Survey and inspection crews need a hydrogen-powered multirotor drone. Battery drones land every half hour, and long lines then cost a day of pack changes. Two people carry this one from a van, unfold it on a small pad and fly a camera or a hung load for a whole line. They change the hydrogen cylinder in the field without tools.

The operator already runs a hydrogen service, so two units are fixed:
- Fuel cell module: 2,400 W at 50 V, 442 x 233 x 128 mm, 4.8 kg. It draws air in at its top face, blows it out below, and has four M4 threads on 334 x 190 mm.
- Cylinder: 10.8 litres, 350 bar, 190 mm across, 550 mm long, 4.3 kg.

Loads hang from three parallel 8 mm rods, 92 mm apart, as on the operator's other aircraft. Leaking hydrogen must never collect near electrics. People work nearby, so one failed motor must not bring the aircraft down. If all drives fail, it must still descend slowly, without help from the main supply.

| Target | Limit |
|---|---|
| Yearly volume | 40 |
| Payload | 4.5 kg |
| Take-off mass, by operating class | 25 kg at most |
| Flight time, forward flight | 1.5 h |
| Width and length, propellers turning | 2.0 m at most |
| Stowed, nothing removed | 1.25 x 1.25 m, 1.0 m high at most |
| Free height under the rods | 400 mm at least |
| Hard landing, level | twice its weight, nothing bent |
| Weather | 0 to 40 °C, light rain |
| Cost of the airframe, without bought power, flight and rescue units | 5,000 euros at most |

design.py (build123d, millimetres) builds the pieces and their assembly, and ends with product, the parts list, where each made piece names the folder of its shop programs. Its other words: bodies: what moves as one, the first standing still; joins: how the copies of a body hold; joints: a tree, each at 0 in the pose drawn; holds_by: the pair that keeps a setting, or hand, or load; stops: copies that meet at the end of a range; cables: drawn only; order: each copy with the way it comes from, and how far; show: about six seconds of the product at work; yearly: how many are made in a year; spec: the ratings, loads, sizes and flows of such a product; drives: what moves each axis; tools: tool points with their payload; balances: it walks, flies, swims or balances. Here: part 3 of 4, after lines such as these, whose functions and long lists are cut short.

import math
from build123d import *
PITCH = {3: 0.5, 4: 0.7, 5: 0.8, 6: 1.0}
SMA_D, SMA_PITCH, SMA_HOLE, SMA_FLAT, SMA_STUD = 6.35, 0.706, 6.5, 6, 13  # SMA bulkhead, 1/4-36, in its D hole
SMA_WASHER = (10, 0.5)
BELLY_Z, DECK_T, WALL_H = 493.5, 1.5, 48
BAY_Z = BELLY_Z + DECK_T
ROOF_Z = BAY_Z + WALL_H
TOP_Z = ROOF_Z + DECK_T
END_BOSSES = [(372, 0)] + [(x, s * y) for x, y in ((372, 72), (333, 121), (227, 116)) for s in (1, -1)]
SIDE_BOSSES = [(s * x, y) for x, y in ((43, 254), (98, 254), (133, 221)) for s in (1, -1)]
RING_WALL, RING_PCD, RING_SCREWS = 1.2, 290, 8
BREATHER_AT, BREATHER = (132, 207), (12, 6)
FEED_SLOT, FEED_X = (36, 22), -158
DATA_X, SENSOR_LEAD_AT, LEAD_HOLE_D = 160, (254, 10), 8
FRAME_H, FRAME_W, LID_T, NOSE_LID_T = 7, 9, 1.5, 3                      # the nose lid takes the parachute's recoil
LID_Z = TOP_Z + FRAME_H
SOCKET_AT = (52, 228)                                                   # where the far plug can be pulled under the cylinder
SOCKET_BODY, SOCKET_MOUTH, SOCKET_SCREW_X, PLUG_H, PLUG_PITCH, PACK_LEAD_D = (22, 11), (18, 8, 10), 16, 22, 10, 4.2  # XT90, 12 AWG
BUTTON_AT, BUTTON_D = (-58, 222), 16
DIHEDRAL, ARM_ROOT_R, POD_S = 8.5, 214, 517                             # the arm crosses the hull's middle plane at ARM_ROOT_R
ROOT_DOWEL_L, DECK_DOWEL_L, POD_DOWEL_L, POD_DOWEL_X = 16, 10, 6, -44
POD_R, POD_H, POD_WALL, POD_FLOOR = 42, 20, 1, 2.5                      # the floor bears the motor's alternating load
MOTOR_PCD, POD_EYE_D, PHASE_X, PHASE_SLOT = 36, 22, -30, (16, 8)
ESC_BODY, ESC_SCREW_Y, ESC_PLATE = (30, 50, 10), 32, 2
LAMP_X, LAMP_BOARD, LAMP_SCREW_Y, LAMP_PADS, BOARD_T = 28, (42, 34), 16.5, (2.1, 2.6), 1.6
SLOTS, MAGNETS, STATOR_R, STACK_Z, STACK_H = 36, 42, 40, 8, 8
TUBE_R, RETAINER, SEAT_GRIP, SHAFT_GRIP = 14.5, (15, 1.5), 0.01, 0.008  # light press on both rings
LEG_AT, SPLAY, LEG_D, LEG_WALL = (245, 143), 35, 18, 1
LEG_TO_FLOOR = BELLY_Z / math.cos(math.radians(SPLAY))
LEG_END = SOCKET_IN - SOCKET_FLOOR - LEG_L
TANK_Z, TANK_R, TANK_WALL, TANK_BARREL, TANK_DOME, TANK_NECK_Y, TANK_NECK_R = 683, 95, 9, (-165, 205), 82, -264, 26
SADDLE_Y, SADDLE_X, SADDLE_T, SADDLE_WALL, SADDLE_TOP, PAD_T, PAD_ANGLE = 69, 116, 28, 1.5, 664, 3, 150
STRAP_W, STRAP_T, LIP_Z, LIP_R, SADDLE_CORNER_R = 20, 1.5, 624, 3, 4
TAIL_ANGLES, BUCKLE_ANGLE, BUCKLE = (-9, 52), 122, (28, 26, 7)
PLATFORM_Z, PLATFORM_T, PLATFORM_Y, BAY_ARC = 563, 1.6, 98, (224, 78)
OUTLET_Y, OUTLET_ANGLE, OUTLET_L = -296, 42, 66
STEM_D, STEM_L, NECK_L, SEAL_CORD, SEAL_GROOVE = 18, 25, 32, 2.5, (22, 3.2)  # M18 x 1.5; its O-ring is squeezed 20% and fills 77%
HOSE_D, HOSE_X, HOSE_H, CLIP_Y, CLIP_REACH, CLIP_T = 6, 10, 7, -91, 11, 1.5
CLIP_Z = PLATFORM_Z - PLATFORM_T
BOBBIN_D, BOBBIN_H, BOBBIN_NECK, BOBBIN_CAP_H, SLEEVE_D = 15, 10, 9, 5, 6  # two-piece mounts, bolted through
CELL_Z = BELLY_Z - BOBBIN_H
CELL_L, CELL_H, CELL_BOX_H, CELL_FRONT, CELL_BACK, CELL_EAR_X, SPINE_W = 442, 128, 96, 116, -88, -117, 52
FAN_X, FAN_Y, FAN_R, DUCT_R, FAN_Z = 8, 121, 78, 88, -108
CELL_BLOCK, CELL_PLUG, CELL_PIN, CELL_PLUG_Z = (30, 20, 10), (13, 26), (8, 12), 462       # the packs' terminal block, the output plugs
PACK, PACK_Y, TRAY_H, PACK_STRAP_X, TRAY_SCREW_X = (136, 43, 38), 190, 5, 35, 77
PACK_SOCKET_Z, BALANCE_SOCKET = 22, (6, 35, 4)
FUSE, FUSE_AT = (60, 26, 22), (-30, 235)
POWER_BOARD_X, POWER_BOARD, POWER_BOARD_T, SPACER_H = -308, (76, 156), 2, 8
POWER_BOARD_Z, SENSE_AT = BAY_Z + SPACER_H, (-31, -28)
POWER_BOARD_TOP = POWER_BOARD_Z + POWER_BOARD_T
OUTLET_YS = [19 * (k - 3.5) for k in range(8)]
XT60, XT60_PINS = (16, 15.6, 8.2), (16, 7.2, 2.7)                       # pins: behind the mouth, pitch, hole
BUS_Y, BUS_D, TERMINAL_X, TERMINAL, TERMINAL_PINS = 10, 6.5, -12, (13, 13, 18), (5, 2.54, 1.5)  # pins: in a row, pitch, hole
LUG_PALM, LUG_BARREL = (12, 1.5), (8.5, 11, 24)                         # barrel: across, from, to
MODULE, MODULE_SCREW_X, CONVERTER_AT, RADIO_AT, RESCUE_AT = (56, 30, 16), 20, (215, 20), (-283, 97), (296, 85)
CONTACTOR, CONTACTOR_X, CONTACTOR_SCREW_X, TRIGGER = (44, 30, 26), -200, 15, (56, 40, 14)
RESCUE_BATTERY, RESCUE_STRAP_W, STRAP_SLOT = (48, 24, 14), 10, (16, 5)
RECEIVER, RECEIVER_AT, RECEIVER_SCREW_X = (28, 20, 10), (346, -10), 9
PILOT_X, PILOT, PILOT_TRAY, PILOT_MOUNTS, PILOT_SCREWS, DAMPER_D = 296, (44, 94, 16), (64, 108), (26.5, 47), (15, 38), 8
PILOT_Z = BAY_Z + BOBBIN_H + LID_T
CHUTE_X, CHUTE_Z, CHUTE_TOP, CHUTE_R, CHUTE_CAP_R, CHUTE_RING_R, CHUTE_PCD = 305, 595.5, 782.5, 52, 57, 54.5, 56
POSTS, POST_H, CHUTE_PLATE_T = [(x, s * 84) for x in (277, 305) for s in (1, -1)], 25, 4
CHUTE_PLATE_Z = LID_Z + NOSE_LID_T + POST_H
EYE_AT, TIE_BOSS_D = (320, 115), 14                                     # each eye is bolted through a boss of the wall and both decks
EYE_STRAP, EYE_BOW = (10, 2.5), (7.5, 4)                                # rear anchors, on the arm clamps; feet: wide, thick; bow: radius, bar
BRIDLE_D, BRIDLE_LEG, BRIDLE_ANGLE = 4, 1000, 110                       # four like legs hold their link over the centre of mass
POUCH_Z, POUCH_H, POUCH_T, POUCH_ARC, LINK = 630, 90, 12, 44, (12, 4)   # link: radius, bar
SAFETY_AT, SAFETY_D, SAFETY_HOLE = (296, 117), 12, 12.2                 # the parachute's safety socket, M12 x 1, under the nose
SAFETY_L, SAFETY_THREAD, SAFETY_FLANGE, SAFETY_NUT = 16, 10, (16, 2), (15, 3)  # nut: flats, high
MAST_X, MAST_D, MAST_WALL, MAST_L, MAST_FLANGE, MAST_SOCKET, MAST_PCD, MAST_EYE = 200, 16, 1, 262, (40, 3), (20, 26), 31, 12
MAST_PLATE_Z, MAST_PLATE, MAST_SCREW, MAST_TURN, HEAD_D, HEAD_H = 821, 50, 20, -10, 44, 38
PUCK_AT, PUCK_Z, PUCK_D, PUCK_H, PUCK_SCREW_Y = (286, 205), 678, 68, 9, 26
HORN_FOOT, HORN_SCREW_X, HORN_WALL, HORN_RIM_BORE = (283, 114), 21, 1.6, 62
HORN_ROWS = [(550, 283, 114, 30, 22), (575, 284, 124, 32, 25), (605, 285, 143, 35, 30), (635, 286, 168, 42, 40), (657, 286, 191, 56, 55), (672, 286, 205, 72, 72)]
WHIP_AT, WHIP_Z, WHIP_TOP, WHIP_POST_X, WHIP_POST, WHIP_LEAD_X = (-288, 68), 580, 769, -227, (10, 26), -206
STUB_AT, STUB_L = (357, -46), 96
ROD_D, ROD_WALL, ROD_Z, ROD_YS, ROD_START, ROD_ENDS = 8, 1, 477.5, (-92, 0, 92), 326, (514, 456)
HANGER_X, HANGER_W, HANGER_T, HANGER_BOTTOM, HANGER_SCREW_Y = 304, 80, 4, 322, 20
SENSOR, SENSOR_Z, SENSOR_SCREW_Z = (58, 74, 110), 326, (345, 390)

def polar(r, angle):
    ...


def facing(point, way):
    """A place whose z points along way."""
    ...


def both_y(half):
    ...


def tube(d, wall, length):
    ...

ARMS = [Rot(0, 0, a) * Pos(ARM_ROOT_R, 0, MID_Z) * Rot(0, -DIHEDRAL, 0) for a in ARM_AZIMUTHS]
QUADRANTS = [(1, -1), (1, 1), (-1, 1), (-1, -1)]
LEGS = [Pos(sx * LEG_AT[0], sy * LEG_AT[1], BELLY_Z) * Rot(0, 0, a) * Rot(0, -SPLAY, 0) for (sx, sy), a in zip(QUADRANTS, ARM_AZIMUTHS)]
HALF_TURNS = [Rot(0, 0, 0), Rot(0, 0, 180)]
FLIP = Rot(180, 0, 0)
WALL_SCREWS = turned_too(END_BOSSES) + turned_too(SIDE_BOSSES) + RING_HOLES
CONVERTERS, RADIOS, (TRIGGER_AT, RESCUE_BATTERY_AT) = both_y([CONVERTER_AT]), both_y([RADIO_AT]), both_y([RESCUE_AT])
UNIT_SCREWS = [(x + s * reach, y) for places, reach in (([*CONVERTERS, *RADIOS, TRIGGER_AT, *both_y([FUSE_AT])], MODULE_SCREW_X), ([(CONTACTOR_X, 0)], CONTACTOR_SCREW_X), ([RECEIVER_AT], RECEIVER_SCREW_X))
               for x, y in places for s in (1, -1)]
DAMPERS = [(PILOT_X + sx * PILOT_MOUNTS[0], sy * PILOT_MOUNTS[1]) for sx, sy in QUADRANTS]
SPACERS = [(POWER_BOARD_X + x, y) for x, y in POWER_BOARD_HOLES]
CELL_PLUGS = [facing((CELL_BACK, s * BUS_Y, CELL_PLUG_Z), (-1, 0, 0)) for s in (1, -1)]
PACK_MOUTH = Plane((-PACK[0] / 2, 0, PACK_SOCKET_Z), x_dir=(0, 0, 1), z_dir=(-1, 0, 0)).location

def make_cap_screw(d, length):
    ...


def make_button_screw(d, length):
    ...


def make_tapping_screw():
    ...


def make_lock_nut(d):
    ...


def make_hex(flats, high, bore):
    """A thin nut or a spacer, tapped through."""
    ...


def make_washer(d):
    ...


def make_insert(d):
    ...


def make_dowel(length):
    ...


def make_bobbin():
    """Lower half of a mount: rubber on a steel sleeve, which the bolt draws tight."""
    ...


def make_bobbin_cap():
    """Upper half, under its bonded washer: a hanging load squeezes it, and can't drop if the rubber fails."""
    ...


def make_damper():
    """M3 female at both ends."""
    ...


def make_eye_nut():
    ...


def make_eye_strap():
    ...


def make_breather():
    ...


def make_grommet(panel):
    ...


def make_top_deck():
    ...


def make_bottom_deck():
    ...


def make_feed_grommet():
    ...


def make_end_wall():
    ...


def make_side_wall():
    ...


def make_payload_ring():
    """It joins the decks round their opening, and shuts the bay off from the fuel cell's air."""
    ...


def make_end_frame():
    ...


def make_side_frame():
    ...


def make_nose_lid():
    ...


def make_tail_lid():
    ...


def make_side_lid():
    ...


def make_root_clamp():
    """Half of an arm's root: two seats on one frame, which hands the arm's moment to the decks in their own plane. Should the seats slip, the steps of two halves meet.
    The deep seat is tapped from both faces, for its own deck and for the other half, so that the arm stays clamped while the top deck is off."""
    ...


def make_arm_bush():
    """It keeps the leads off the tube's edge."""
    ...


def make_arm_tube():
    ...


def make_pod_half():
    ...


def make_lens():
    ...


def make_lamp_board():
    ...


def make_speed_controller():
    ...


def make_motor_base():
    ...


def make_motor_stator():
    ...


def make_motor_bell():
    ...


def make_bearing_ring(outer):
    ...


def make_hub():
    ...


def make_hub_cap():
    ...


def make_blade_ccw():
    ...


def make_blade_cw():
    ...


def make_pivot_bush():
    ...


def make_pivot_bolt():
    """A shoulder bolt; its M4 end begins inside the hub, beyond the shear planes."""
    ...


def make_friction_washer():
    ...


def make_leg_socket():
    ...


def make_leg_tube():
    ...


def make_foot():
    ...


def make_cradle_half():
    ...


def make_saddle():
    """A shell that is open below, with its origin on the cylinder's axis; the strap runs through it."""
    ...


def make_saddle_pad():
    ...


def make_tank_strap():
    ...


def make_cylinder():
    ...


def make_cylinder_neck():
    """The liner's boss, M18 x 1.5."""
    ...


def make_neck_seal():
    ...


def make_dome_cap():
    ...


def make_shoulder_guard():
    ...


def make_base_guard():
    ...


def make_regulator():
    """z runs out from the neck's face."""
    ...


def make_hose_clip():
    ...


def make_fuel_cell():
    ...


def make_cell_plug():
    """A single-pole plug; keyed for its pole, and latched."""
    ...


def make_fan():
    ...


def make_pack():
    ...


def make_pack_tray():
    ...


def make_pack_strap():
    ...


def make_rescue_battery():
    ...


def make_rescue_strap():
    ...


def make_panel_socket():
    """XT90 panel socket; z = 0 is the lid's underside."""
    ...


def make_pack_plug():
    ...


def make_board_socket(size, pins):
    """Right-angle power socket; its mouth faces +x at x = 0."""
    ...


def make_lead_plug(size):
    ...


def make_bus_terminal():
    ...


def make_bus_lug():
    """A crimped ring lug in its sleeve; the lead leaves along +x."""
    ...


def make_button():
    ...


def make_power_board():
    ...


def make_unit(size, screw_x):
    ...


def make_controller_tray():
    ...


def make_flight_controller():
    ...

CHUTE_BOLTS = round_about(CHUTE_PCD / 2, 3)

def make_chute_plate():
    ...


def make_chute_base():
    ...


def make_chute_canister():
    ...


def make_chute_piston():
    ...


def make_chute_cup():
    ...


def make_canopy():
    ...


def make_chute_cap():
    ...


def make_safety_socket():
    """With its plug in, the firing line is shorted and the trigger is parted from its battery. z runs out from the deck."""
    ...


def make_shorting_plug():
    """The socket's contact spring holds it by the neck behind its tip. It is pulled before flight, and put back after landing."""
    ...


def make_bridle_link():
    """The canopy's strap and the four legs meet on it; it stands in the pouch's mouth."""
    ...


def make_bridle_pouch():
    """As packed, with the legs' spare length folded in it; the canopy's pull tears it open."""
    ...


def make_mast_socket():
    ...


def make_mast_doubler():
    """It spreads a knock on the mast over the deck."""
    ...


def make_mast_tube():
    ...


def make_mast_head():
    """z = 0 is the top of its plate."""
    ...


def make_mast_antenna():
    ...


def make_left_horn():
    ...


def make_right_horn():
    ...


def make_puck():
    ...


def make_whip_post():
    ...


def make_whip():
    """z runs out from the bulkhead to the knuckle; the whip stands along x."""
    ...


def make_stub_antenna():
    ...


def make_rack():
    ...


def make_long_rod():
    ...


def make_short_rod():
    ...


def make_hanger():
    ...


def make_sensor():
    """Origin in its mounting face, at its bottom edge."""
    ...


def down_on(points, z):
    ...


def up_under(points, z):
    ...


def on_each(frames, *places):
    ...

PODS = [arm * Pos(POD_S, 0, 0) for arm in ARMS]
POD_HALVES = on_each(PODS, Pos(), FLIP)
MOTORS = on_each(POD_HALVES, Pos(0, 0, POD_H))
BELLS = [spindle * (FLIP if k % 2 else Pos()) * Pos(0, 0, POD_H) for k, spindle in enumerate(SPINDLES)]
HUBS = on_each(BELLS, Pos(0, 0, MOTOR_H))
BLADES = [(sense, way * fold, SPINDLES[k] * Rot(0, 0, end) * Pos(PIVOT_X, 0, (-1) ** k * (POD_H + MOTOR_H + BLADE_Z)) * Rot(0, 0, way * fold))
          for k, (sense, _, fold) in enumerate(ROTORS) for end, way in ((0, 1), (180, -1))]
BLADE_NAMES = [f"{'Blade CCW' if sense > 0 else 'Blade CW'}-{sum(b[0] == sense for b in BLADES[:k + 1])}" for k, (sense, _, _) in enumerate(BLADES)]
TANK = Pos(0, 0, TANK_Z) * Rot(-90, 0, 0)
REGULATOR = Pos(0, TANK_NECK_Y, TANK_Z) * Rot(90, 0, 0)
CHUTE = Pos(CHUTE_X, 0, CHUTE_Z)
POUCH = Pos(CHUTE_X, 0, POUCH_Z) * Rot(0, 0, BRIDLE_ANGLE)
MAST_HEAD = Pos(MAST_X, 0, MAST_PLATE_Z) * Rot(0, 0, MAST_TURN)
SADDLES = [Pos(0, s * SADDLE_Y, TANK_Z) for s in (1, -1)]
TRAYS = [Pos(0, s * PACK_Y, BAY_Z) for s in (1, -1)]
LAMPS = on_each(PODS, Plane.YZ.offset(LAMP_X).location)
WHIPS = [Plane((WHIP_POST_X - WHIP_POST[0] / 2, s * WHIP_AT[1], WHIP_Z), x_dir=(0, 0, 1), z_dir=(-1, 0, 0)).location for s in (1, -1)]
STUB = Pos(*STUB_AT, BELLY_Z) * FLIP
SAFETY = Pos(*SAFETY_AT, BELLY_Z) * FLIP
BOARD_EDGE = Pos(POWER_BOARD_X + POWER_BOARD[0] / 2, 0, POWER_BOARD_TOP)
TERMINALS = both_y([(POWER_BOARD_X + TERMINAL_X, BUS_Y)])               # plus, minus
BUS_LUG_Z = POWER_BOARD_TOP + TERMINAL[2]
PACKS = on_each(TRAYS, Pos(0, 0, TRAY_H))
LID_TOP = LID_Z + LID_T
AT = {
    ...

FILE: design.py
    "Breather": down_on(both_y([BREATHER_AT]), TOP_Z),
    "Breather nut": up_under(both_y([BREATHER_AT]), ROOF_Z),
    "Terminal screw": down_on(TERMINALS, BUS_LUG_Z + LUG_PALM[1]),
    "Button": down_on(both_y([BUTTON_AT]), LID_TOP),
    "Button nut": up_under(both_y([BUTTON_AT]), LID_Z),
    "Chute screw": up_under(POSTS, LID_Z) + down_on(POSTS, CHUTE_PLATE_Z + CHUTE_PLATE_T) + up_under([(CHUTE_X + x, y) for x, y in CHUTE_BOLTS], CHUTE_PLATE_Z),
    "Arm socket": [BOARD_EDGE * Pos(0, y, 0) for y in OUTLET_YS],
    "Fan": [Pos(FAN_X, s * FAN_Y, CELL_Z + FAN_Z) for s in (1, -1)],
}


def copies(part, places):
    return [place * part for place in places]


if __name__ == "__main__":
    m3x6, m3x8, m3_nut, m4_nut, m3_insert = make_button_screw(3, 6), make_button_screw(3, 8), make_lock_nut(3), make_lock_nut(4), make_insert(3)
    module, side_lid, m4_washer, xt90_plug = make_unit(MODULE, MODULE_SCREW_X), make_side_lid(), make_washer(4), make_pack_plug()
    assembly = Compound(children=[
        Pos(0, 0, BELLY_Z) * make_bottom_deck(),  # Bottom deck-1
        Pos(0, 0, ROOF_Z) * make_top_deck(),  # Top deck-1
        *copies(make_end_wall(), on_each(HALF_TURNS, Pos(0, 0, BAY_Z))),  # End wall
        *copies(make_side_wall(), on_each(HALF_TURNS, Pos(0, 0, BAY_Z))),  # Side wall
        Pos(0, 0, BAY_Z) * make_payload_ring(),  # Payload ring-1
        Pos(FEED_X, 0, BELLY_Z) * make_feed_grommet(),  # Feed grommet-1
        *copies(make_grommet(DECK_T), AT["Lead grommet"]),  # Lead grommet
        Pos(CHUTE_X, 0, LID_Z) * make_grommet(NOSE_LID_T),  # Lid grommet-1
        *copies(m3_insert, AT["Wall insert"]),  # Wall insert
        *copies(m3x8, AT["Deck screw"]),  # Deck screw
        *copies(make_end_frame(), on_each(HALF_TURNS, Pos(0, 0, TOP_Z))),  # End frame
        *copies(make_side_frame(), on_each(HALF_TURNS, Pos(0, 0, TOP_Z))),  # Side frame
        Pos(0, 0, LID_Z) * make_nose_lid(),  # Nose lid-1
        Pos(0, 0, LID_Z) * HALF_TURNS[1] * make_tail_lid(),  # Tail lid-1
        *copies(side_lid, [Pos(0, 0, LID_Z), Pos(0, 0, LID_TOP) * FLIP]),  # Side lid
        *copies(m3_insert, AT["Fitting insert"]),  # Fitting insert
        *copies(m3x8, AT["Lid screw"]),  # Lid screw
        *copies(make_breather(), AT["Breather"]),  # Breather
        *copies(make_hex(10, 3.2, 6), AT["Breather nut"]),  # Breather nut
        *copies(make_root_clamp(), AT["Root clamp"]),  # Root clamp
        *copies(make_dowel(ROOT_DOWEL_L), AT["Root dowel"]),  # Root dowel
        *copies(make_dowel(DECK_DOWEL_L), AT["Deck dowel"]),  # Deck dowel
        *copies(m4_washer, AT["Clamp washer"]),  # Clamp washer
        *copies(make_cap_screw(4, 30), AT["Clamp bolt"]),  # Clamp bolt
        *copies(make_button_screw(4, 10), AT["Clamp screw"]),  # Clamp screw
        *copies(make_arm_tube(), AT["Arm tube"]),  # Arm tube
        *copies(make_arm_bush(), AT["Arm tube"]),  # Arm bush
        *copies(make_pod_half(), POD_HALVES),  # Pod half
        *copies(make_dowel(POD_DOWEL_L), AT["Pod dowel"]),  # Pod dowel
        *copies(make_washer(3), AT["Ear shim"]),  # Ear shim
        *copies(make_cap_screw(3, 12), AT["Ear screw"]),  # Ear screw
        *copies(make_cap_screw(3, 12), AT["Neck screw"]),  # Neck screw
        *copies(make_speed_controller(), AT["Speed controller"]),  # Speed controller
        *copies(m3x6, AT["Controller screw"]),  # Controller screw
        *copies(make_lens(), PODS),  # Lens
        *copies(make_lamp_board(), LAMPS),  # Lamp board
        *copies(make_tapping_screw(), AT["Lamp screw"]),  # Lamp screw
        *copies(make_motor_base(), MOTORS),  # Motor base
        *copies(make_motor_stator(), MOTORS),  # Motor stator
        *copies(make_motor_bell(), BELLS),  # Motor bell
        *copies(make_bearing_ring(True), AT["Bearing outer ring"]),  # Bearing outer ring
        *copies(make_bearing_ring(False), AT["Bearing inner ring"]),  # Bearing inner ring
        *copies(tube(RETAINER[0], (RETAINER[0] - 5.3) / 2, RETAINER[1]), AT["Shaft washer"]),  # Shaft washer
        *copies(make_button_screw(5, 10), AT["Shaft screw"]),  # Shaft screw
        *copies(make_button_screw(4, 8), AT["Motor screw"]),  # Motor screw
        *copies(make_hub(), HUBS),  # Hub
        *copies(make_hub_cap(), AT["Hub cap"]),  # Hub cap
        *copies(make_cap_screw(3, 14), AT["Hub screw"]),  # Hub screw
        *copies(make_blade_ccw(), [place for sense, _, place in BLADES if sense > 0]),  # Blade CCW
        *copies(make_blade_cw(), [place for sense, _, place in BLADES if sense < 0]),  # Blade CW
        *copies(make_pivot_bush(), AT["Pivot bush"]),  # Pivot bush
        *copies(make_friction_washer(), AT["Friction washer"]),  # Friction washer
        *copies(make_pivot_bolt(), AT["Pivot bolt"]),  # Pivot bolt
        *copies(m4_nut, AT["Pivot nut"]),  # Pivot nut
        *copies(make_leg_socket(), LEGS),  # Leg socket
        *copies(make_leg_tube(), on_each(LEGS, Pos(0, 0, LEG_END))),  # Leg tube
        *copies(make_foot(), on_each(LEGS, Pos(0, 0, -LEG_TO_FLOOR) * Rot(0, SPLAY, 0))),  # Foot
        *copies(make_cap_screw(4, 30), AT["Leg bolt"]),  # Leg bolt
        *copies(m4_nut, AT["Leg nut"]),  # Leg nut
        *copies(m4_washer, AT["Knee washer"]),  # Knee washer
        *copies(make_cap_screw(4, 60), AT["Knee bolt"]),  # Knee bolt
        *copies(m4_nut, AT["Knee nut"]),  # Knee nut
        *copies(make_cradle_half(), on_each(HALF_TURNS, Pos(0, 0, TOP_Z))),  # Cradle half
        *copies(make_cap_screw(4, 16), AT["Pier bolt"]),  # Pier bolt
        *copies(m4_nut, AT["Pier nut"]),  # Pier nut
        *copies(make_saddle(), SADDLES),  # Saddle
        *copies(make_cap_screw(4, 35), AT["Saddle bolt"]),  # Saddle bolt
        *copies(m4_nut, AT["Saddle nut"]),  # Saddle nut
        *copies(make_saddle_pad(), SADDLES),  # Saddle pad
        *copies(make_tank_strap(), SADDLES),  # Cylinder strap
        TANK * make_cylinder(),  # Hydrogen cylinder-1
        TANK * Pos(0, 0, TANK_NECK_Y) * make_cylinder_neck(),  # Cylinder neck-1
        TANK * make_dome_cap(),  # Dome cap-1
        TANK * make_shoulder_guard(),  # Shoulder guard-1
        TANK * make_base_guard(),  # Base guard-1
        REGULATOR * make_regulator(),  # Regulator-1
        TANK * Pos(0, 0, TANK_NECK_Y + SEAL_GROOVE[1] / 2) * make_neck_seal(),  # Neck seal-1
        Pos(HOSE_X, CLIP_Y, CLIP_Z) * FLIP * make_hose_clip(),  # Hose clip-1
        Pos(0, 0, CELL_Z) * make_fuel_cell(),  # Fuel cell-1
        *copies(make_fan(), AT["Fan"]),  # Fan
        *copies(make_bobbin(), AT["Bobbin"]),  # Bobbin
        *copies(make_bobbin_cap(), AT["Bobbin cap"]),  # Bobbin cap
        *copies(make_button_screw(4, 25), AT["Bobbin screw"]),  # Bobbin screw
        *copies(make_cell_plug(), CELL_PLUGS),  # Cell plug
        *copies(make_pack_tray(), TRAYS),  # Pack tray
        *copies(make_pack(), PACKS),  # Battery pack
        *copies(xt90_plug, on_each(PACKS, PACK_MOUTH)),  # Battery plug
        *copies(make_pack_strap(), on_each(TRAYS, Pos(PACK_STRAP_X, 0, 0), Pos(-PACK_STRAP_X, 0, 0))),  # Pack strap
        *copies(make_unit(FUSE, MODULE_SCREW_X), down_on(both_y([FUSE_AT]), BAY_Z)),  # Pack fuse
        *copies(make_panel_socket(), down_on(both_y([SOCKET_AT]), LID_Z)),  # Pack socket
        *copies(xt90_plug, down_on(both_y([SOCKET_AT]), LID_Z + 4)),  # Pack plug
        *copies(m3x6, AT["Socket screw"]),  # Socket screw
        *copies(make_button(), AT["Button"]),  # Button
        *copies(make_hex(19, 3, BUTTON_D), AT["Button nut"]),  # Button nut
        Pos(POWER_BOARD_X, 0, POWER_BOARD_Z) * make_power_board(),  # Power board-1
        *copies(make_hex(5.5, SPACER_H, 3), down_on(SPACERS, BAY_Z)),  # Board spacer
        *copies(make_button_screw(3, 5), AT["Spacer screw"]),  # Spacer screw
        *copies(make_board_socket(XT60, XT60_PINS), AT["Arm socket"]),  # Arm socket
        *copies(make_lead_plug(XT60), AT["Arm socket"]),  # Arm plug
        *copies(make_bus_terminal(), down_on(TERMINALS, POWER_BOARD_TOP)),  # Bus terminal
        *copies(make_bus_lug(), down_on(TERMINALS, BUS_LUG_Z)),  # Bus lug
        *copies(make_cap_screw(6, 10), AT["Terminal screw"]),  # Terminal screw
        Pos(CONTACTOR_X, 0, BAY_Z) * make_unit(CONTACTOR, CONTACTOR_SCREW_X),  # Contactor-1
        Pos(*CONVERTERS[1], BAY_Z) * module,  # Converter 5 V-1
        Pos(*CONVERTERS[0], BAY_Z) * module,  # Converter 12 V-1
        *copies(module, down_on(RADIOS, BAY_Z)),  # Radio
        Pos(*RECEIVER_AT, BAY_Z) * make_unit(RECEIVER, RECEIVER_SCREW_X),  # Command receiver-1
        Pos(*TRIGGER_AT, BAY_Z) * make_unit(TRIGGER, MODULE_SCREW_X),  # Parachute trigger-1
        Pos(*RESCUE_BATTERY_AT, BAY_Z) * make_rescue_battery(),  # Rescue battery-1
        Pos(*RESCUE_BATTERY_AT, BAY_Z) * make_rescue_strap(),  # Rescue strap-1
        SAFETY * make_safety_socket(),  # Safety socket-1
        SAFETY * Pos(0, 0, SAFETY_FLANGE[1]) * make_shorting_plug(),  # Shorting plug-1
        Pos(*SAFETY_AT, BAY_Z) * make_hex(*SAFETY_NUT, SAFETY_D),  # Socket nut-1
        *copies(m3x8, AT["Unit screw"]),  # Unit screw
        *copies(make_damper(), down_on(DAMPERS, BAY_Z)),  # Damper
        *copies(make_button_screw(3, 5), AT["Damper screw"]),  # Damper screw
        Pos(PILOT_X, 0, BAY_Z + BOBBIN_H) * make_controller_tray(),  # Controller tray-1
        Pos(PILOT_X, 0, PILOT_Z) * make_flight_controller(),  # Flight controller-1
        *copies(make_hex(7, POST_H, 4), down_on(POSTS, LID_Z + NOSE_LID_T)),  # Chute post
        Pos(CHUTE_X, 0, CHUTE_PLATE_Z) * make_chute_plate(),  # Chute plate-1
        *copies(make_button_screw(4, 12), AT["Chute screw"]),  # Chute screw
        CHUTE * make_chute_base(),  # Chute base-1
        CHUTE * make_chute_canister(),  # Chute canister-1
        CHUTE * make_chute_piston(),  # Chute piston-1
        CHUTE * make_chute_cup(),  # Chute cup-1
        CHUTE * make_canopy(),  # Canopy-1
        CHUTE * make_chute_cap(),  # Chute cap-1
        *copies(make_eye_nut(), AT["Eye nut"]),  # Eye nut
        *copies(make_washer(6), AT["Tie washer"]),  # Tie washer
        *copies(make_cap_screw(6, 60), AT["Tie bolt"]),  # Tie bolt
        *copies(make_eye_strap(), AT["Eye strap"]),  # Eye strap
        POUCH * make_bridle_pouch(),  # Bridle pouch-1
        POUCH * make_bridle_link(),  # Bridle link-1
        Pos(MAST_X, 0, ROOF_Z - DECK_T) * make_mast_doubler(),  # Mast doubler-1
        Pos(MAST_X, 0, TOP_Z) * make_mast_socket(),  # Mast socket-1
        Pos(MAST_X, 0, TOP_Z + MAST_FLANGE[1]) * make_mast_tube(),  # Mast tube-1
        MAST_HEAD * make_mast_head(),  # Mast head-1
        MAST_HEAD * make_mast_antenna(),  # Mast antenna-1
        Pos(0, 0, TOP_Z) * make_left_horn(),  # Left horn-1
        Pos(0, 0, TOP_Z) * make_right_horn(),  # Right horn-1
        *copies(make_puck(), down_on(both_y([PUCK_AT]), PUCK_Z)),  # Antenna puck
        *copies(make_button_screw(3, 12), AT["Puck screw"]),  # Puck screw
        *copies(make_button_screw(3, 12), AT["Bracket bolt"]),  # Bracket bolt
        *copies(m3_nut, AT["Bracket nut"]),  # Bracket nut
        *copies(make_whip_post(), down_on(both_y([(WHIP_POST_X, WHIP_AT[1])]), TOP_Z)),  # Whip post
        *copies(make_whip(), WHIPS),  # Whip antenna
        STUB * make_stub_antenna(),  # Stub antenna-1
        *copies(tube(SMA_WASHER[0], (SMA_WASHER[0] - SMA_HOLE) / 2, SMA_WASHER[1]), AT["Antenna washer"]),  # Antenna washer
        *copies(make_hex(8, 2, SMA_D), AT["Antenna nut"]),  # Antenna nut
        *copies(make_rack(), on_each(HALF_TURNS, Pos(0, 0, ROD_Z))),  # Rack
        *copies(make_button_screw(4, 35), AT["Rack bolt"]),  # Rack bolt
        *copies(m4_nut, AT["Rack nut"]),  # Rack nut
        *copies(make_insert(4), AT["Rack insert"]),  # Rack insert
        *copies(make_long_rod(), [facing((ROD_START, y, ROD_Z), (1, 0, 0)) for y in ROD_YS]),  # Long rod
        *copies(make_short_rod(), [facing((-ROD_START, y, ROD_Z), (-1, 0, 0)) for y in ROD_YS]),  # Short rod
        Pos(0, 0, 0) * make_hanger(),  # Hanger-1
        *copies(make_button_screw(4, 20), AT["Hanger screw"]),  # Hanger screw
        Pos(HANGER_X, 0, SENSOR_Z) * make_sensor(),  # Sensor-1
        *copies(make_button_screw(4, 12), AT["Sensor screw"]),  # Sensor screw
    ])


# ================================================================ cables
def xyz(v):
    return [round(c, 3) for c in v]


def seen(place, *points):
    return [(place * Pos(*p)).position for p in points]


def way_of(place, way=(0, 0, 1)):
    return xyz((place * Pos(*way)).position - place.position)


def cable(d, colour, *corners):
    """A lead from corner to corner, bent round each on a radius of three and a half diameters or more."""
    points = [Vector(p) for p in corners]
    ways = [(b - a).normalized() for a, b in zip(points, points[1:])]
    through = [(points[0], ways[0])]
    for corner, come, go in zip(points[1:], ways, ways[1:]):
        back = max(3.5 * d * math.tan(math.radians(come.get_angle(go)) / 2), d)
        through += [(corner - come * back, come), (corner + go * back, go)]
    through.append((points[-1], ways[-1]))
    kept = [t for t, after in zip(through, through[1:]) if (after[0] - t[0]).dot(t[1]) > 0.5] + through[-1:]
    return {"d": d, "finish": f"{colour} plastic", "through": [["frame", xyz(p), xyz(w)] for p, w in kept]}


def beside(corners, side, up):
    """The same run, moved sideways and up."""
    points = [Vector(p) for p in corners]
    lefts = [Vector(a.Y - b.Y, b.X - a.X, 0).normalized() for a, b in zip(points, points[1:])]
    return [p + (a + b) * (side / (1 + a.dot(b))) + Vector(0, 0, up) for p, a, b in zip(points, lefts[:1] + lefts, lefts + lefts[-1:])]


def lane(side, r, z):
    """Round the payload ring from the tail to the nose."""
    short = r * math.tan(math.radians(22.5))
    return [(-r, side * short, z), (-short, side * r, z), (short, side * r, z), (r, side * short, z)]


PILOT_BACK, PILOT_LOW, PILOT_HIGH = PILOT_X - PILOT[0] / 2, PILOT_Z + 4, PILOT_Z + 12
CONVERTER_BACK, CONVERTER_FRONT, RADIO_FRONT = CONVERTER_AT[0] - MODULE[0] / 2, CONVERTER_AT[0] + MODULE[0] / 2, RADIO_AT[0] + MODULE[0] / 2
CONTACTOR_TOP, MODULE_Z = BAY_Z + CONTACTOR[2], BAY_Z + MODULE[2] / 2


def arm_leads(k):
    (fore, side), arm, pod = QUADRANTS[k], ARMS[k], PODS[k]
    entry = lambda r, up=0: seen(arm, (r - ARM_ROOT_R, 0, up))[0]
    if fore > 0:
        outlets, turns = OUTLET_YS[4:6], [(-227, 27, 503), (-227, 40, 508)]
        power = [*lane(side, 150.5, 501.5)[:3], entry(150.5)]
        signal = [(PILOT_BACK, side * 39, PILOT_HIGH), (176, side * 39, PILOT_HIGH), entry(151, 7)]
    else:
        outlets, turns = OUTLET_YS[6:], [(-222, 53, 510), (-222, 60, 515)]
        power = [(-160, side * 56, 512), entry(152)]
        signal = [(PILOT_BACK, side * 32, PILOT_HIGH), (180, side * 32, 523), *lane(side, 147, 523.5)[:0:-1], entry(147, 8)]
    power, signal = power + seen(pod, (-90, 0, 0)), signal + seen(pod, (-110, 0, 7))
    face, leads = -ESC_BODY[0] / 2, []
    for level, outlet, (x, y, z) in zip((-1, 1), outlets, turns):
        plug = BOARD_EDGE.position + Vector(12, side * outlet, XT60[2] / 2)
        run = [plug, plug + Vector(8, 0, 0), (x, side * y, z), *[Vector(p) + Vector(0, 0, level * 1.8) for p in power]]
        for pole, colour in ((1, "red"), (-1, "black")):
            leads.append(cable(3.4, colour, *beside(run, pole * XT60_PINS[1] / 2, 0), *seen(pod, (-32, pole * 8, level * 7), (face, pole * 8, level * 7))))
        leads.append(cable(2.4, "grey", *beside(signal, level * 1.5, 0), *seen(pod, (-70, level * 10, 0), (-36, level * 12, level * 2), (-26, level * 14, level * 7), (face, level * 14, level * 7))))
    for half in POD_HALVES[2 * k:2 * k + 2]:
        leads += [cable(2.5, "black", *seen(half, (face, y, 8), (PHASE_X, y, 8), (PHASE_X, y, POD_H + STACK_Z - 2.5))) for y in (-3, 0, 3)]
    return leads + [cable(1.4, colour, *seen(pod, (-face, s * LAMP_PADS[0], 6), (LAMP_X, s * LAMP_PADS[0], LAMP_PADS[1]))) for s, colour in ((1, "black"), (-1, "red"))]

def pack_leads(side):
    """On both sides plus is the pin toward the nose, and goes to the block's plus stud: the packs work in parallel."""
    run = lambda *corners: [(a, side * b, c) for a, b, c in corners]
    d, (x, y), pitch, deep = PACK_LEAD_D, SOCKET_AT, PLUG_PITCH, SOCKET_MOUTH[2]
    plug_top, socket, block = LID_Z + 4 + PLUG_H, LID_Z - 12, CELL_Z + CELL_BLOCK[2] / 2
    contact, plug_z, (fuse_x, fuse_y) = deep - PACK[0] / 2, BAY_Z + TRAY_H + PACK_SOCKET_Z, FUSE_AT
    leads = []
    for pin in (x + pitch / 2, x - pitch / 2):
        if side < 0:
            bow = [(pin, y, plug_top + 22), (pin, y - 40, plug_top + 13)]
        else:                                                           # the far pair swings clear of the cylinder
            bow = [(pin, y, plug_top + 16), (pin + 44, y - 22, plug_top + 15), (pin + 30, y - 66, plug_top - 6)]
        leads.append(cable(d, "black", *run((pin, y, plug_top - PLUG_H - deep), *bow, (pin, 122, 558), (pin, 40, block), (pin, CELL_BLOCK[1] / 2, block))))
    # Under the lid the leads lie in loops, so that it lifts 70 mm and the pack can be unplugged.
    return leads + [cable(d, "red", *run((contact, PACK_Y, plug_z - pitch / 2), (-108, PACK_Y, plug_z - pitch / 2), (-108, fuse_y, 506), (fuse_x - FUSE[0] / 2, fuse_y, 506))),
                    cable(d, "red", *run((fuse_x + FUSE[0] / 2, fuse_y + 6, 504), (108, fuse_y + 6, 504), (108, 200, 512), (x + pitch / 2, y, 522), (x + pitch / 2, y, socket))),
                    cable(d, "black", *run((contact, PACK_Y, plug_z + pitch / 2), (-112, PACK_Y, plug_z + pitch / 2), (-112, 238, 524), (x - pitch / 2, y, 522), (x - pitch / 2, y, socket)))]


def bus_leads(y, colour):
    lug = TERMINALS[0][0] + LUG_BARREL[2], y, BUS_LUG_Z + LUG_BARREL[0] / 2 + 0.5
    return [cable(BUS_D, colour, (CELL_BACK - CELL_PLUG[1], y, CELL_PLUG_Z), (FEED_X + 3, y, CELL_PLUG_Z), (FEED_X + 3, y, 514), (CONTACTOR_X + CONTACTOR[0] / 2, y, 514)),
            cable(BUS_D, colour, (CONTACTOR_X - CONTACTOR[0] / 2, y, 516), (-240, y, 516), (-268, *lug[1:]), lug)]


def side_leads(side):
    """Satellite receiver, whip, the radio's supply and data, a converter's feed and its 5 V."""
    run = lambda *corners: [(a, side * b, c) for a, b, c in corners]
    horn_line = [(x, y, z) for z, x, y, _, _ in HORN_ROWS[-2:0:-1]]
    horn_x, whip_y, radio_y, converter_y = HORN_FOOT[0], WHIP_AT[1], RADIO_AT[1], CONVERTER_AT[1]
    out_12 = CONVERTER_BACK, converter_y - 6 + 4 * side, MODULE_Z - 2
    return [cable(3, "black", *run((*PUCK_AT, PUCK_Z), (*PUCK_AT, PUCK_Z - 10), *horn_line, (*HORN_FOOT, 556), (*HORN_FOOT, 526), (262, 86, 524), (horn_x, 64, PILOT_HIGH), (horn_x, PILOT[1] / 2, PILOT_HIGH))),
            cable(2.5, "black", *run((WHIP_POST_X - WHIP_POST[0] / 2 + SMA_STUD, whip_y, WHIP_Z), (WHIP_LEAD_X, whip_y, WHIP_Z), (WHIP_LEAD_X, whip_y, 522), (-238, radio_y + 8, MODULE_Z), (RADIO_FRONT, radio_y + 8, MODULE_Z))),
            cable(3.5, "black", out_12, (171, *out_12[1:]), (146.5, 20 if side > 0 else 4, 534), *lane(side, 146.5, 534)[::-1], *run((-196, 56, 534), (-236, radio_y - 8, MODULE_Z + 4), (RADIO_FRONT, radio_y - 8, MODULE_Z + 4))),
            cable(2.5, "grey", *run((PILOT_BACK, 26, PILOT_HIGH), (250, 26, PILOT_HIGH), (180, 26, 529)), *lane(side, 152, 529)[::-1], *run((-186, 78, 526), (-236, radio_y - 11, MODULE_Z - 4), (RADIO_FRONT, radio_y - 11, MODULE_Z - 4))),
            cable(3.5, "red", *run((CONTACTOR_X + 14, CONTACTOR[1] / 2, 516), (CONTACTOR_X + 14, 32, 516), (-152, 40, 529)), *lane(side, 146.5, 529), *run((147, 36, 528), (168, converter_y + 9, MODULE_Z), (CONVERTER_BACK, converter_y + 9, MODULE_Z))),
            cable(3, "red", *run((CONVERTER_FRONT, converter_y, MODULE_Z), (250, converter_y, MODULE_Z), (262, converter_y, PILOT_LOW), (PILOT_BACK, converter_y, PILOT_LOW)))]


def button_lead(side, *ends):
    x, y = BUTTON_AT
    loop = [(x, y, LID_TOP - 22), (x, y, 521.5), (-99, y - 4, 521.5), (-99, 196, 538), (-92, 160, 538), (-88, 134, 538), (-157, 65, 539)]
    return [*[(a, side * b, c) for a, b, c in loop], *ends]


def safety_lead(side, colour):
    """From the safety socket to the trigger."""
    x, y, near, top = SAFETY_AT[0] + 2.5 * side, SAFETY_AT[1], TRIGGER_AT[1] + TRIGGER[1] / 2 - 5, BELLY_Z + SAFETY_L
    return cable(2, colour, (x, y, top), (x, y, top + 10), (x, near, top + 10), (x, near, BAY_Z + TRIGGER[2]))


def bridle_leg(angle, *corners):
    """From the pouch's floor to an anchor."""
    x, y = polar(CHUTE_R + POUCH_T / 2, angle)
    return cable(BRIDLE_D, "black", *seen(POUCH, (x, y, 0), (x, y, -20)), *corners)


def over_cylinder(y):
    """A rear leg lies on the far cylinder strap and its buckle, under tear-off tape, and passes under nothing: it lifts free when the canopy pulls."""
    r, end, low = TANK_R + 2 * STRAP_T + BRIDLE_D, SADDLE_X + 2 * STRAP_T + BRIDLE_D, PLATFORM_Z + BRIDLE_D
    arc = [polar(r + BUCKLE[2] * (abs(a - BUCKLE_ANGLE) < 15), a) for a in range(34, 150, 16)]
    return [(256, y - 16, 606), (232, y - 22, low), (165, y - 22, low), (end, y, low), (end, y, SADDLE_TOP), *[(x, y, TANK_Z + z) for x, z in arc], (-end, y, SADDLE_TOP)]


OUTLET = seen(REGULATOR, (*polar(OUTLET_L, -OUTLET_ANGLE), TANK_NECK_Y - OUTLET_Y), (*polar(OUTLET_L + 24, -OUTLET_ANGLE), TANK_NECK_Y - OUTLET_Y))
GAUGE = seen(REGULATOR, (*polar(42, -80), 22), (*polar(70, -80), 22))
RESCUE_RUN = [(RESCUE_AT[0] + RESCUE_BATTERY[0] / 2, -RESCUE_AT[1], MODULE_Z), (338, -RESCUE_AT[1], MODULE_Z), (338, -50, 523), (338, 50, 523), (338, RESCUE_AT[1], MODULE_Z), (RESCUE_AT[0] + TRIGGER[0] / 2, RESCUE_AT[1], MODULE_Z)]
REAR_EYES = [seen(place, (0, 0, EYE_STRAP[1] + EYE_BOW[0] + EYE_BOW[1] / 2))[0] for place in AT["Eye strap"]]

# Supply rails
#   44 V packs, in parallel: each from its own XT90 through a 60 A time-lag fuse and its lid's XT90, on 12 AWG to the fuel cell's hybrid controller;
#     each gives 35 A for two minutes and 76 A for seconds, on plugs of 90 A. The controller charges them; each has its own balancer.
#     The lids' plugs close the circuit last, beside the gas hose: their resistors precharge the module.
#   50 V main bus: fuel cell 48 A, with the packs 200 A for seconds; two 200 A plugs and 8 AWG to the contactor, on to the power board's bolted 250 A terminals.
#   50 V outlets: eight XT60, each behind its own 30 A fuse; a 14 AWG pair to one 60 A speed controller, three phases from it to its motor (25 A peak).
#   12 V lamp outlet of each upper speed controller: 60 mA to the lamp board.
#   50 V taps ahead of the contactor, each with its own 5 A fuse: a two-core lead to each converter.
#   5 V from either converter: flight controller, and through it the three satellite receivers and the command receiver. 12 V 5 A: both radios and the sensor.
#   7.4 V rescue battery: the parachute trigger and the gas generators alone. The trigger keeps it charged, senses a fall by itself, and fires with all other rails dead.
#     Two pairs go from the trigger to the safety socket: the plug shorts the firing line through one, and opens the battery's circuit through the other.
#   Signals: CAN from the flight controller to each speed controller (sensorless; no encoders, no brakes) and satellite receiver; data to radios, command receiver, trigger and fuel cell;
#   shutter and video between sensor and flight controller; bus voltage from the power board; fuel level from the regulator to the fuel cell, which drives its own two fans.
#   Stop: the near button and the cut-off lines of flight controller and trigger each open the contactor, and so cut all eight drives.
#   The far button starts and stops the fuel cell, whose inlet valve shuts when it stops.
CABLES = [
    *[lead for k in range(4) for lead in arm_leads(k)], *pack_leads(1), *pack_leads(-1), *bus_leads(BUS_Y, "red"), *bus_leads(-BUS_Y, "black"), *side_leads(1), *side_leads(-1),
    cable(3, "black", (CONVERTER_FRONT, SENSOR_LEAD_AT[1], 507), (*SENSOR_LEAD_AT, 507), (*SENSOR_LEAD_AT, SENSOR_Z + SENSOR[2])),                # sensor: 12 V
    cable(3, "grey", (PILOT_BACK, -SENSOR_LEAD_AT[1], PILOT_LOW), *[(SENSOR_LEAD_AT[0], -SENSOR_LEAD_AT[1], z) for z in (PILOT_LOW, SENSOR_Z + SENSOR[2])]),  # sensor: shutter and video
    *[cable(2, colour, *beside(RESCUE_RUN, side, 0)) for side, colour in ((1.2, "red"), (-1.2, "black"))],
    safety_lead(1, "red"), safety_lead(-1, "black"),
    cable(2.5, "grey", (308, 72, BAY_Z + TRIGGER[2]), (308, 72, PILOT_HIGH), (308, PILOT[1] / 2, PILOT_HIGH)),                                    # trigger: arming
    cable(3, "black", (296, 92, BAY_Z + TRIGGER[2]), (296, 92, 531), (330, 60, 533), (CHUTE_X, 26, 533), (CHUTE_X, 0, 533), (CHUTE_X, 0, CHUTE_Z + 2)),  # trigger: firing
    cable(2.5, "grey", (268, 76, MODULE_Z + 2), (236, 76, MODULE_Z + 2), (176, 56, 539), *lane(1, 152, 539)[::-1], (CONTACTOR_X, 10, 536), (CONTACTOR_X, 10, CONTACTOR_TOP)),  # trigger: cut-off
    cable(2.5, "grey", (PILOT_BACK, 14, PILOT_HIGH), (240, 14, PILOT_HIGH), (180, 20, 539), *lane(1, 146.5, 539)[::-1], (CONTACTOR_X + 14, 5, 535), (CONTACTOR_X + 14, 5, CONTACTOR_TOP)),  # flight controller: cut-off
    cable(2.5, "grey", *[(POWER_BOARD_X + SENSE_AT[0], SENSE_AT[1], z) for z in (POWER_BOARD_TOP + 7, 532)], (-190, SENSE_AT[1], 532), *lane(-1, 146.5, 539), (180, -20, 539), (240, -14, PILOT_HIGH), (PILOT_BACK, -14, PILOT_HIGH)),  # bus voltage
    cable(3, "black", (MAST_X, 0, MAST_PLATE_Z), (MAST_X, 0, 527), (262, -20, 531), (258, 18, 537), (283, 18, 537), (283, 18, PILOT_Z + PILOT[2] - 2)),  # mast, with slack to plug it through the hatch
    cable(2.5, "black", (*STUB_AT, BELLY_Z + SMA_STUD), (*STUB_AT, 520), (354, RECEIVER_AT[1], 520), (354, RECEIVER_AT[1], BAY_Z + RECEIVER[2])),  # stub antenna
    cable(2.5, "grey", (341, RECEIVER_AT[1], BAY_Z + RECEIVER[2]), (341, RECEIVER_AT[1], 515), (PILOT_X + PILOT[0] / 2, RECEIVER_AT[1], 515)),    # command receiver
    cable(3, "grey", (PILOT_BACK, 0, 515), (DATA_X, 0, 515), (DATA_X, 0, 465), (CELL_FRONT - 8, 0, 465)),                                         # fuel cell: data
    cable(2.5, "red", *button_lead(-1, (CONTACTOR_X, -8, 539), (CONTACTOR_X, -8, CONTACTOR_TOP))),
    cable(2.5, "black", *button_lead(1, (-190, 54, 540), (-180, 24, 526), (FEED_X, 0, 526), (FEED_X, 0, 475), (CELL_BACK, 0, 475))),
    cable(HOSE_D, "black", *OUTLET, (52, -262, 582), (14, -215, 566), (HOSE_X, -146, 561), (HOSE_X, -116, CLIP_Z - HOSE_H), (HOSE_X, -15, CLIP_Z - HOSE_H), (HOSE_X, -15, CELL_Z)),  # hydrogen hose
    cable(3, "black", *GAUGE, (6, -250, 572), (-6, -205, 560), (-6, -140, 559), (-6, -112, CLIP_Z - HOSE_H), (-6, -15, CLIP_Z - HOSE_H), (-6, -15, CELL_Z)),
    # The canopy's strap runs to the link. From there two legs go to the eye nuts ahead of the centre of mass and two to the eye straps behind it, so that the aircraft hangs level.
    cable(BRIDLE_D, "black", *seen(POUCH, (CHUTE_R + 2.2, 0, CHUTE_TOP - 17 - POUCH_Z), (CHUTE_R + POUCH_T / 2, 0, POUCH_H + LINK[0] + LINK[1] / 2))),
    bridle_leg(-12, (304, 90, 598), (*EYE_AT, TOP_Z + 30)),
    bridle_leg(12, (243, 22, 606), (243, -30, 596), (270, -72, 591), (300, -96, 591), (EYE_AT[0], -EYE_AT[1], TOP_Z + 30)),
    bridle_leg(-4, *over_cylinder(SADDLE_Y + BRIDLE_D), (-130, 90, 620), (-168, 152, 588), REAR_EYES[0]),
    bridle_leg(4, *over_cylinder(SADDLE_Y - BRIDLE_D), (-130, 40, 620), (-136, -90, 596), (-168, -152, 588), REAR_EYES[1]),
]


# ================================================================ bodies, joints, order of assembly
def named(name, *numbers):
    return [f"{name}-{n}" for n in numbers]


def share(name, k, each):
    """The copies that belong to the k-th of several like groups."""
    return named(name, *range(k * each + 1, (k + 1) * each + 1))


def put(names, way=(0, 0, 1), travel=60):
    return {"put": [names] if isinstance(names, str) else names, "from": list(way), "travel": travel}


def fit(name, numbers=None, travel=25, way=(0, 0, 1)):
    """Steps that bring copies in along their own axes, those from one side together."""
    sides = {}
    for n in numbers or range(1, len(AT[name]) + 1):
        sides.setdefault(tuple(way_of(AT[name][n - 1], way)), []).append(f"{name}-{n}")
    return [put(names, side, travel) for side, names in sides.items()]


def span(k, each, after=0):
    return range(after + k * each + 1, after + (k + 1) * each + 1)


def aside(name, first, *steps, way=(0, 0, 1), travel=80):
    """A group that is built on the bench, and the step that puts it on."""
    return [{"group": name, "steps": [{"put": [first] if isinstance(first, str) else first}, *steps]}, put(f"@{name}", way, travel)]


UP, DOWN = (0, 0, 1), (0, 0, -1)
ROTOR_NAMES = [f"{arm} {level} rotor" for arm in ("near", "right", "far", "left") for level in ("upper", "lower")]
HINGE_NAMES = [f"{rotor[:-6]} blade {n}" for rotor in ROTOR_NAMES for n in (1, 2)]
FAN_NAMES = ["far fan", "near fan"]
N_END, N_SIDE, N_WALL, N_UNIT = len(END_BOSSES), len(SIDE_BOSSES), len(WALL_SCREWS), len(UNIT_SCREWS)
N_RIM = N_WALL - RING_SCREWS
WALLS = [(f"End wall-{k + 1}", span(k, N_END)) for k in (0, 1)] + [(f"Side wall-{k + 1}", span(k, N_SIDE, 2 * N_END)) for k in (0, 1)] + [("Payload ring-1", span(0, RING_SCREWS, N_RIM))]
FRAMES = named("End frame", 1, 2) + named("Side frame", 1, 2)
HORNS = ["Left horn-1", "Right horn-1"]
HUB_PARTS = [("Hub", 1), ("Hub cap", 1), ("Pivot bush", 2), ("Friction washer", 4), ("Pivot bolt", 2), ("Pivot nut", 2)]


def wall_steps(k, way=UP):
    wall, numbers = WALLS[k]
    sockets = [put(f"Leg socket-{n}", way_of(LEGS[n - 1], DOWN), 70) for n in span(k, 2) if k < 2]
    return aside(wall.lower(), wall, *fit("Wall insert", [*numbers, *(n + N_WALL for n in numbers)]), *sockets, way=way)


def half_steps(k):
    n, out, back = k + 1, way_of(MOTORS[k]), way_of(MOTORS[k], DOWN)
    # The bell is pressed into the front bearing while the rear seat is empty, so that a tube anvil backs that inner ring.
    # The rear bearing follows under a flat punch on both its rings, with the bell's top on the anvil: no press force passes through the balls.
    rear, front = (put([f"Bearing outer ring-{b}", f"Bearing inner ring-{b}"], way, 25) for b, way in ((2 * n - 1, back), (2 * n, out)))
    motor = aside(f"motor {n}", f"Motor base-{n}", put(f"Motor stator-{n}", out, 30), front, put(f"Motor bell-{n}", out, 40), rear,
                  *fit("Shaft washer", [n]), *fit("Shaft screw", [n]), way=out, travel=30)
    return [f"Pod half-{n}", *motor, *fit("Motor screw", span(k, 4)), *fit("Speed controller", [n]), *fit("Controller screw", span(k, 2))]


def arm_steps(k):
    n, up = k + 1, way_of(PODS[k])
    lamp = aside(f"lamp {n}", f"Lens-{n}", put(f"Lamp board-{n}", way_of(LAMPS[k], DOWN), 15), *fit("Lamp screw", span(k, 2)), way=up, travel=30)
    return aside(f"arm {n}", *half_steps(2 * k + 1), *fit("Pod dowel", [n]), put(f"Arm tube-{n}", up, 40), *lamp, *fit("Ear shim", span(k, 4), 10),
                 *aside(f"upper pod {n}", *half_steps(2 * k), way=up, travel=40), *fit("Ear screw", span(k, 4)), *fit("Neck screw", span(k, 4)), put(f"Arm bush-{n}", way_of(ARMS[k], (-1, 0, 0)), 10), travel=60)


def propeller_steps(k):
    parts = [copy for name, each in HUB_PARTS for copy in share(name, k, each)]
    return [put(parts + BLADE_NAMES[2 * k:2 * k + 2], way_of(HUBS[k]), 30), *fit("Hub screw", span(k, 4), 30)]


def root_steps(k):
    """The lower half is screwed to the deck; the inner bolts then hold the arm without the top deck."""
    return [*aside(f"root clamp {2 * k + 1}", f"Root clamp-{2 * k + 1}", *fit("Deck dowel", [k + 1], way=DOWN)), *fit("Clamp screw", span(k, 2)), *arm_steps(k),
            *aside(f"root clamp {2 * k + 2}", f"Root clamp-{2 * k + 2}", *fit("Root dowel", [k + 1], way=DOWN)), *fit("Clamp washer", span(k, 2), 5), *fit("Clamp bolt", span(k, 2), 32)]


def rack_steps(k):
    ahead = (1 - 2 * k, 0, 0)
    steps = [put(share(("Long rod", "Short rod")[k], 0, 3), ahead, 90)]
    if k == 0:
        steps += [*aside("sensor", "Hanger-1", *fit("Rack insert"), put("Sensor-1", (-1, 0, 0), 70), *fit("Sensor screw"), way=DOWN, travel=30), *fit("Hanger screw")]
    return [*aside(f"rack {k + 1}", f"Rack-{k + 1}", *steps, way=DOWN, travel=30), *fit("Rack bolt", span(k, 4), 37), *fit("Rack nut", span(k, 4), 15)]


def top_deck_steps():
    frames = [step for k, frame in enumerate(FRAMES) for step in aside(frame.lower(), frame, *fit("Fitting insert", span(k, 4)), travel=20)]
    horns = [step for k, name in enumerate(HORNS) for step in aside(name.lower(), name, *fit("Fitting insert", span(k, 2, 16)), put(f"Antenna puck-{k + 1}"), *fit("Puck screw", span(k, 2)))]
    whips = [step for k in (0, 1) for step in aside(f"whip post {k + 1}", f"Whip post-{k + 1}", *fit("Fitting insert", span(k, 2, 20)), put(f"Whip antenna-{k + 1}", (-1, 0, 0), 20),
                                                   *fit("Antenna washer", [k + 1], 12), *fit("Antenna nut", [k + 1], 12))]
    saddles = [step for n in (1, 2) for step in aside(f"saddle {n}", f"Saddle-{n}", put(f"Saddle pad-{n}", travel=90))]
    return aside("top deck", "Top deck-1", *wall_steps(4, DOWN), *fit("Deck screw", WALLS[4][1]), *frames, *fit("Breather"), *fit("Breather nut"),
                 *aside("cradle", "Cradle half-1", put("Hose clip-1", DOWN, 15), *fit("Bracket bolt", [12]), *fit("Bracket nut", [12])), put("Cradle half-2"), *fit("Pier bolt", travel=55), *fit("Pier nut"), *saddles, *fit("Saddle bolt", travel=36), *fit("Saddle nut", travel=12),
                 put("Mast doubler-1", DOWN, 10), put("Mast socket-1"), *horns, *fit("Bracket bolt", range(1, 8)), *fit("Bracket nut", range(1, 8)), put("Mast tube-1"),
                 *aside("mast head", "Mast head-1", put("Mast antenna-1"), *fit("Bracket bolt", range(8, 12)), *fit("Bracket nut", range(8, 12))),
                 *whips, *fit("Unit screw", span(0, 4, N_UNIT + 4)), *fit("Lead grommet", (4, 5), 10))


def side_lid_steps(k):
    n = k + 1
    return aside(f"side lid {n}", f"Side lid-{n}", put(f"Pack socket-{n}", DOWN, 20), *fit("Socket screw", span(k, 2)), *fit("Button", [n], 30), *fit("Button nut", [n], 30), travel=28)


CHUTE_PARTS = ["Chute base-1", "Chute canister-1", "Chute piston-1", "Chute cup-1", "Canopy-1", "Chute cap-1"]
TANK_PARTS = ["Hydrogen cylinder-1", "Cylinder neck-1", "Dome cap-1", "Shoulder guard-1", "Base guard-1"]
# Every screw that goes into a tapped hole, an insert or an eye nut gets medium threadlocker; through bolts have nylon-insert nuts.
# Clamp bolts take 0.8 N m, clamp screws 2 and the pods' neck screws 0.5; knee bolts 0.8 and tie bolts 1.5, as they squeeze nylon; terminal screws 4. The propellers come balanced, with their fold set to 0.3 N m.
# The dowels clock an arm only roughly: before the neck screws are tightened, each pod is set on the level jig to within 0.2 degrees about its arm.
# The shorting plug is in before the rescue battery or the parachute is connected, and stays in until flight.
ORDER = [
    {"put": ["Bottom deck-1"]}, put("Feed grommet-1", travel=15), *fit("Lead grommet", (1, 2, 3), 10), *fit("Bobbin", travel=10, way=DOWN), *fit("Bobbin cap", travel=10),
    put(["Safety socket-1", "Shorting plug-1"], DOWN, 20), put("Socket nut-1", travel=20),
    *[step for k in range(4) for step in wall_steps(k)], *fit("Deck screw", span(0, N_RIM, N_WALL)),
    put(share("Board spacer", 0, len(SPACERS))), *fit("Spacer screw", span(0, len(SPACERS))),
    put(["Contactor-1", "Converter 5 V-1", "Converter 12 V-1", "Radio-1", "Radio-2", "Command receiver-1", "Parachute trigger-1", "Rescue battery-1", "Pack fuse-1", "Pack fuse-2"]),
    *[step for k in (0, 1) for step in aside(f"pack tray {k + 1}", f"Pack tray-{k + 1}", *fit("Fitting insert", ((26, 27), (25, 28))[k]))], *fit("Unit screw", span(0, N_UNIT + 4)),
    {"put": ["Rescue strap-1"], "in_place": "threaded"}, put(share("Damper", 0, 4)), *fit("Damper screw", span(0, 4)),
    put("Stub antenna-1", DOWN, 40), *fit("Antenna washer", [3]), *fit("Antenna nut", [3]), *rack_steps(0), *rack_steps(1),
    *aside("power board", "Power board-1", put([*share("Arm socket", 0, 8), *share("Bus terminal", 0, 2)], travel=20)), *fit("Spacer screw", span(1, len(SPACERS))),
    *aside("flight controller", "Controller tray-1", put("Flight controller-1"), *fit("Unit screw", span(0, 4, N_UNIT + 8))), *fit("Damper screw", span(1, 4)),
    *[step for k in range(4) for step in aside(f"leg {k + 1}", f"Leg tube-{k + 1}", put(f"Foot-{k + 1}", way_of(LEGS[k], DOWN), 40), way=way_of(LEGS[k], DOWN), travel=70)],
    *fit("Leg bolt", travel=32), *fit("Leg nut", travel=10),
    *[step for k in range(4) for step in root_steps(k)],
    put(share("Arm plug", 0, 8), (1, 0, 0), 10), put(share("Bus lug", 0, 2), travel=10), *fit("Terminal screw", travel=12),
    *top_deck_steps(), *fit("Deck screw", [*span(0, N_RIM), *span(0, RING_SCREWS, N_WALL + N_RIM)]),
    *fit("Clamp screw", span(1, 8)), *fit("Eye strap", travel=15), *fit("Clamp washer", span(1, 8), 5), *fit("Clamp bolt", span(1, 8), 32),
    *fit("Knee washer", travel=5), *fit("Knee bolt", travel=62), *fit("Knee nut", travel=9), *fit("Tie washer", travel=5), *fit("Tie bolt", travel=62), *fit("Eye nut"),
    put(["Fuel cell-1", "Fan-1", "Fan-2"], DOWN, 30), *fit("Bobbin screw", travel=27), put(share("Cell plug", 0, 2), (-1, 0, 0), 14),
    put(share("Battery pack", 0, 2), travel=70), {"put": share("Pack strap", 0, 4), "in_place": "threaded"}, put(share("Battery plug", 0, 2), (-1, 0, 0), 11),
    *side_lid_steps(0), *side_lid_steps(1), put("Tail lid-1", travel=12),
    *aside("nose lid", "Nose lid-1", put("Lid grommet-1", travel=10), put(share("Chute post", 0, 4)), *fit("Chute screw", span(0, 4)),
           *aside("parachute", "Chute plate-1", put(CHUTE_PARTS), *fit("Chute screw", (9, 10, 11))), *fit("Chute screw", span(1, 4)), travel=20),
    *fit("Lid screw", travel=12),
    *aside("cylinder", TANK_PARTS, put("Neck seal-1", (0, -1, 0), 10), put("Regulator-1", (0, -1, 0), 30), travel=110), {"put": share("Cylinder strap", 0, 2), "in_place": "threaded"},
    put(["Bridle pouch-1", "Bridle link-1"], way_of(POUCH, (1, 0, 0)), 15), put(share("Pack plug", 0, 2), travel=11), *[step for k in range(8) for step in propeller_steps(k)],
]

JOINS = [
    *[[f"Wall insert-{n + more}", wall, "press"] for wall, numbers in WALLS for n in numbers for more in (0, N_WALL)],
    *[[f"Fitting insert-{n + 1}", host, "press"] for n, host in enumerate([f for f in FRAMES for _ in range(4)] + [h for h in HORNS + named("Whip post", 1, 2) for _ in range(2)] + named("Pack tray", 2, 1, 1, 2))],
    *[[insert, "Hanger-1", "press"] for insert in named("Rack insert", 1, 2)],
    *[[part, "Top deck-1", "glue"] for part in (*FRAMES, "Mast doubler-1")],
    *[join for n in (1, 2, 3, 4) for join in (
        [f"Leg socket-{n}", f"End wall-{(n + 1) // 2}", "glue"], [f"Foot-{n}", f"Leg tube-{n}", "glue"],
        [f"Deck dowel-{n}", f"Root clamp-{2 * n - 1}", "press"], [f"Root dowel-{n}", f"Root clamp-{2 * n}", "press"],
        [f"Arm bush-{n}", f"Arm tube-{n}", "glue"], [f"Pod dowel-{n}", f"Pod half-{2 * n}", "press"], [f"Lens-{n}", f"Pod half-{2 * n}", "glue"],
        [f"Pack strap-{n}", f"Battery pack-{(n + 1) // 2}", "tie"], [f"Pack strap-{n}", f"Pack tray-{(n + 1) // 2}", "tie"],
        *[[f"{half}-{m}", f"Arm tube-{n}", "clamp"] for half in ("Root clamp", "Pod half") for m in (2 * n - 1, 2 * n)])],
    *[[f"Bearing outer ring-{n}", f"Motor base-{(n + 1) // 2}", "press"] for n in range(1, 17)],
    *[[f"Bearing inner ring-{n}", f"Motor bell-{(n + 1) // 2}", "press"] for n in range(1, 17)],
    *[join for n in range(1, 9) for join in ([f"Motor stator-{n}", f"Motor base-{n}", "press"], [f"Arm socket-{n}", "Power board-1", "solder"], [f"Arm plug-{n}", f"Arm socket-{n}", "press"])],
    *[join for n in (1, 2) for join in ([f"Saddle pad-{n}", f"Saddle-{n}", "glue"], [f"Cylinder strap-{n}", "Hydrogen cylinder-1", "tie"], [f"Cylinder strap-{n}", f"Saddle-{n}", "tie"],
                                        [f"Pack plug-{n}", f"Pack socket-{n}", "press"], [f"Battery plug-{n}", f"Battery pack-{n}", "press"], [f"Cell plug-{n}", "Fuel cell-1", "press"],
                                        [f"Bus terminal-{n}", "Power board-1", "solder"])],
    *[[f"{rod}-{n}", rack, "glue"] for rod, rack in (("Long rod", "Rack-1"), ("Short rod", "Rack-2")) for n in (1, 2, 3)],
    *[[part, TANK_PARTS[0], "glue"] for part in TANK_PARTS[1:]],
    ["Bridle pouch-1", "Chute canister-1", "glue"],                     # by its adhesive back, which holds only the stowed bridle
    ["Rescue strap-1", "Rescue battery-1", "tie"], ["Rescue strap-1", "Bottom deck-1", "tie"], ["Mast tube-1", "Mast socket-1", "glue"], ["Mast head-1", "Mast tube-1", "glue"],
]


def thread(d, start, end, male=False, pitch=None):
    return {"male": male, "d": d, "pitch": pitch or PITCH[d], "from": list(start), "to": list(end)}


def tapped(d, points, z0, z1):
    return [thread(d, (x, y, z0), (x, y, z1)) for x, y in points]


def made(name, material, finish, **more):
    return {name: {"folder": name.lower().replace(" ", "_"), "material": material, "finish": finish, **more}}


def bought(name, what, finish, grams, **more):
    return {name: {"bought": what, "finish": finish, "grams": grams, **more}}
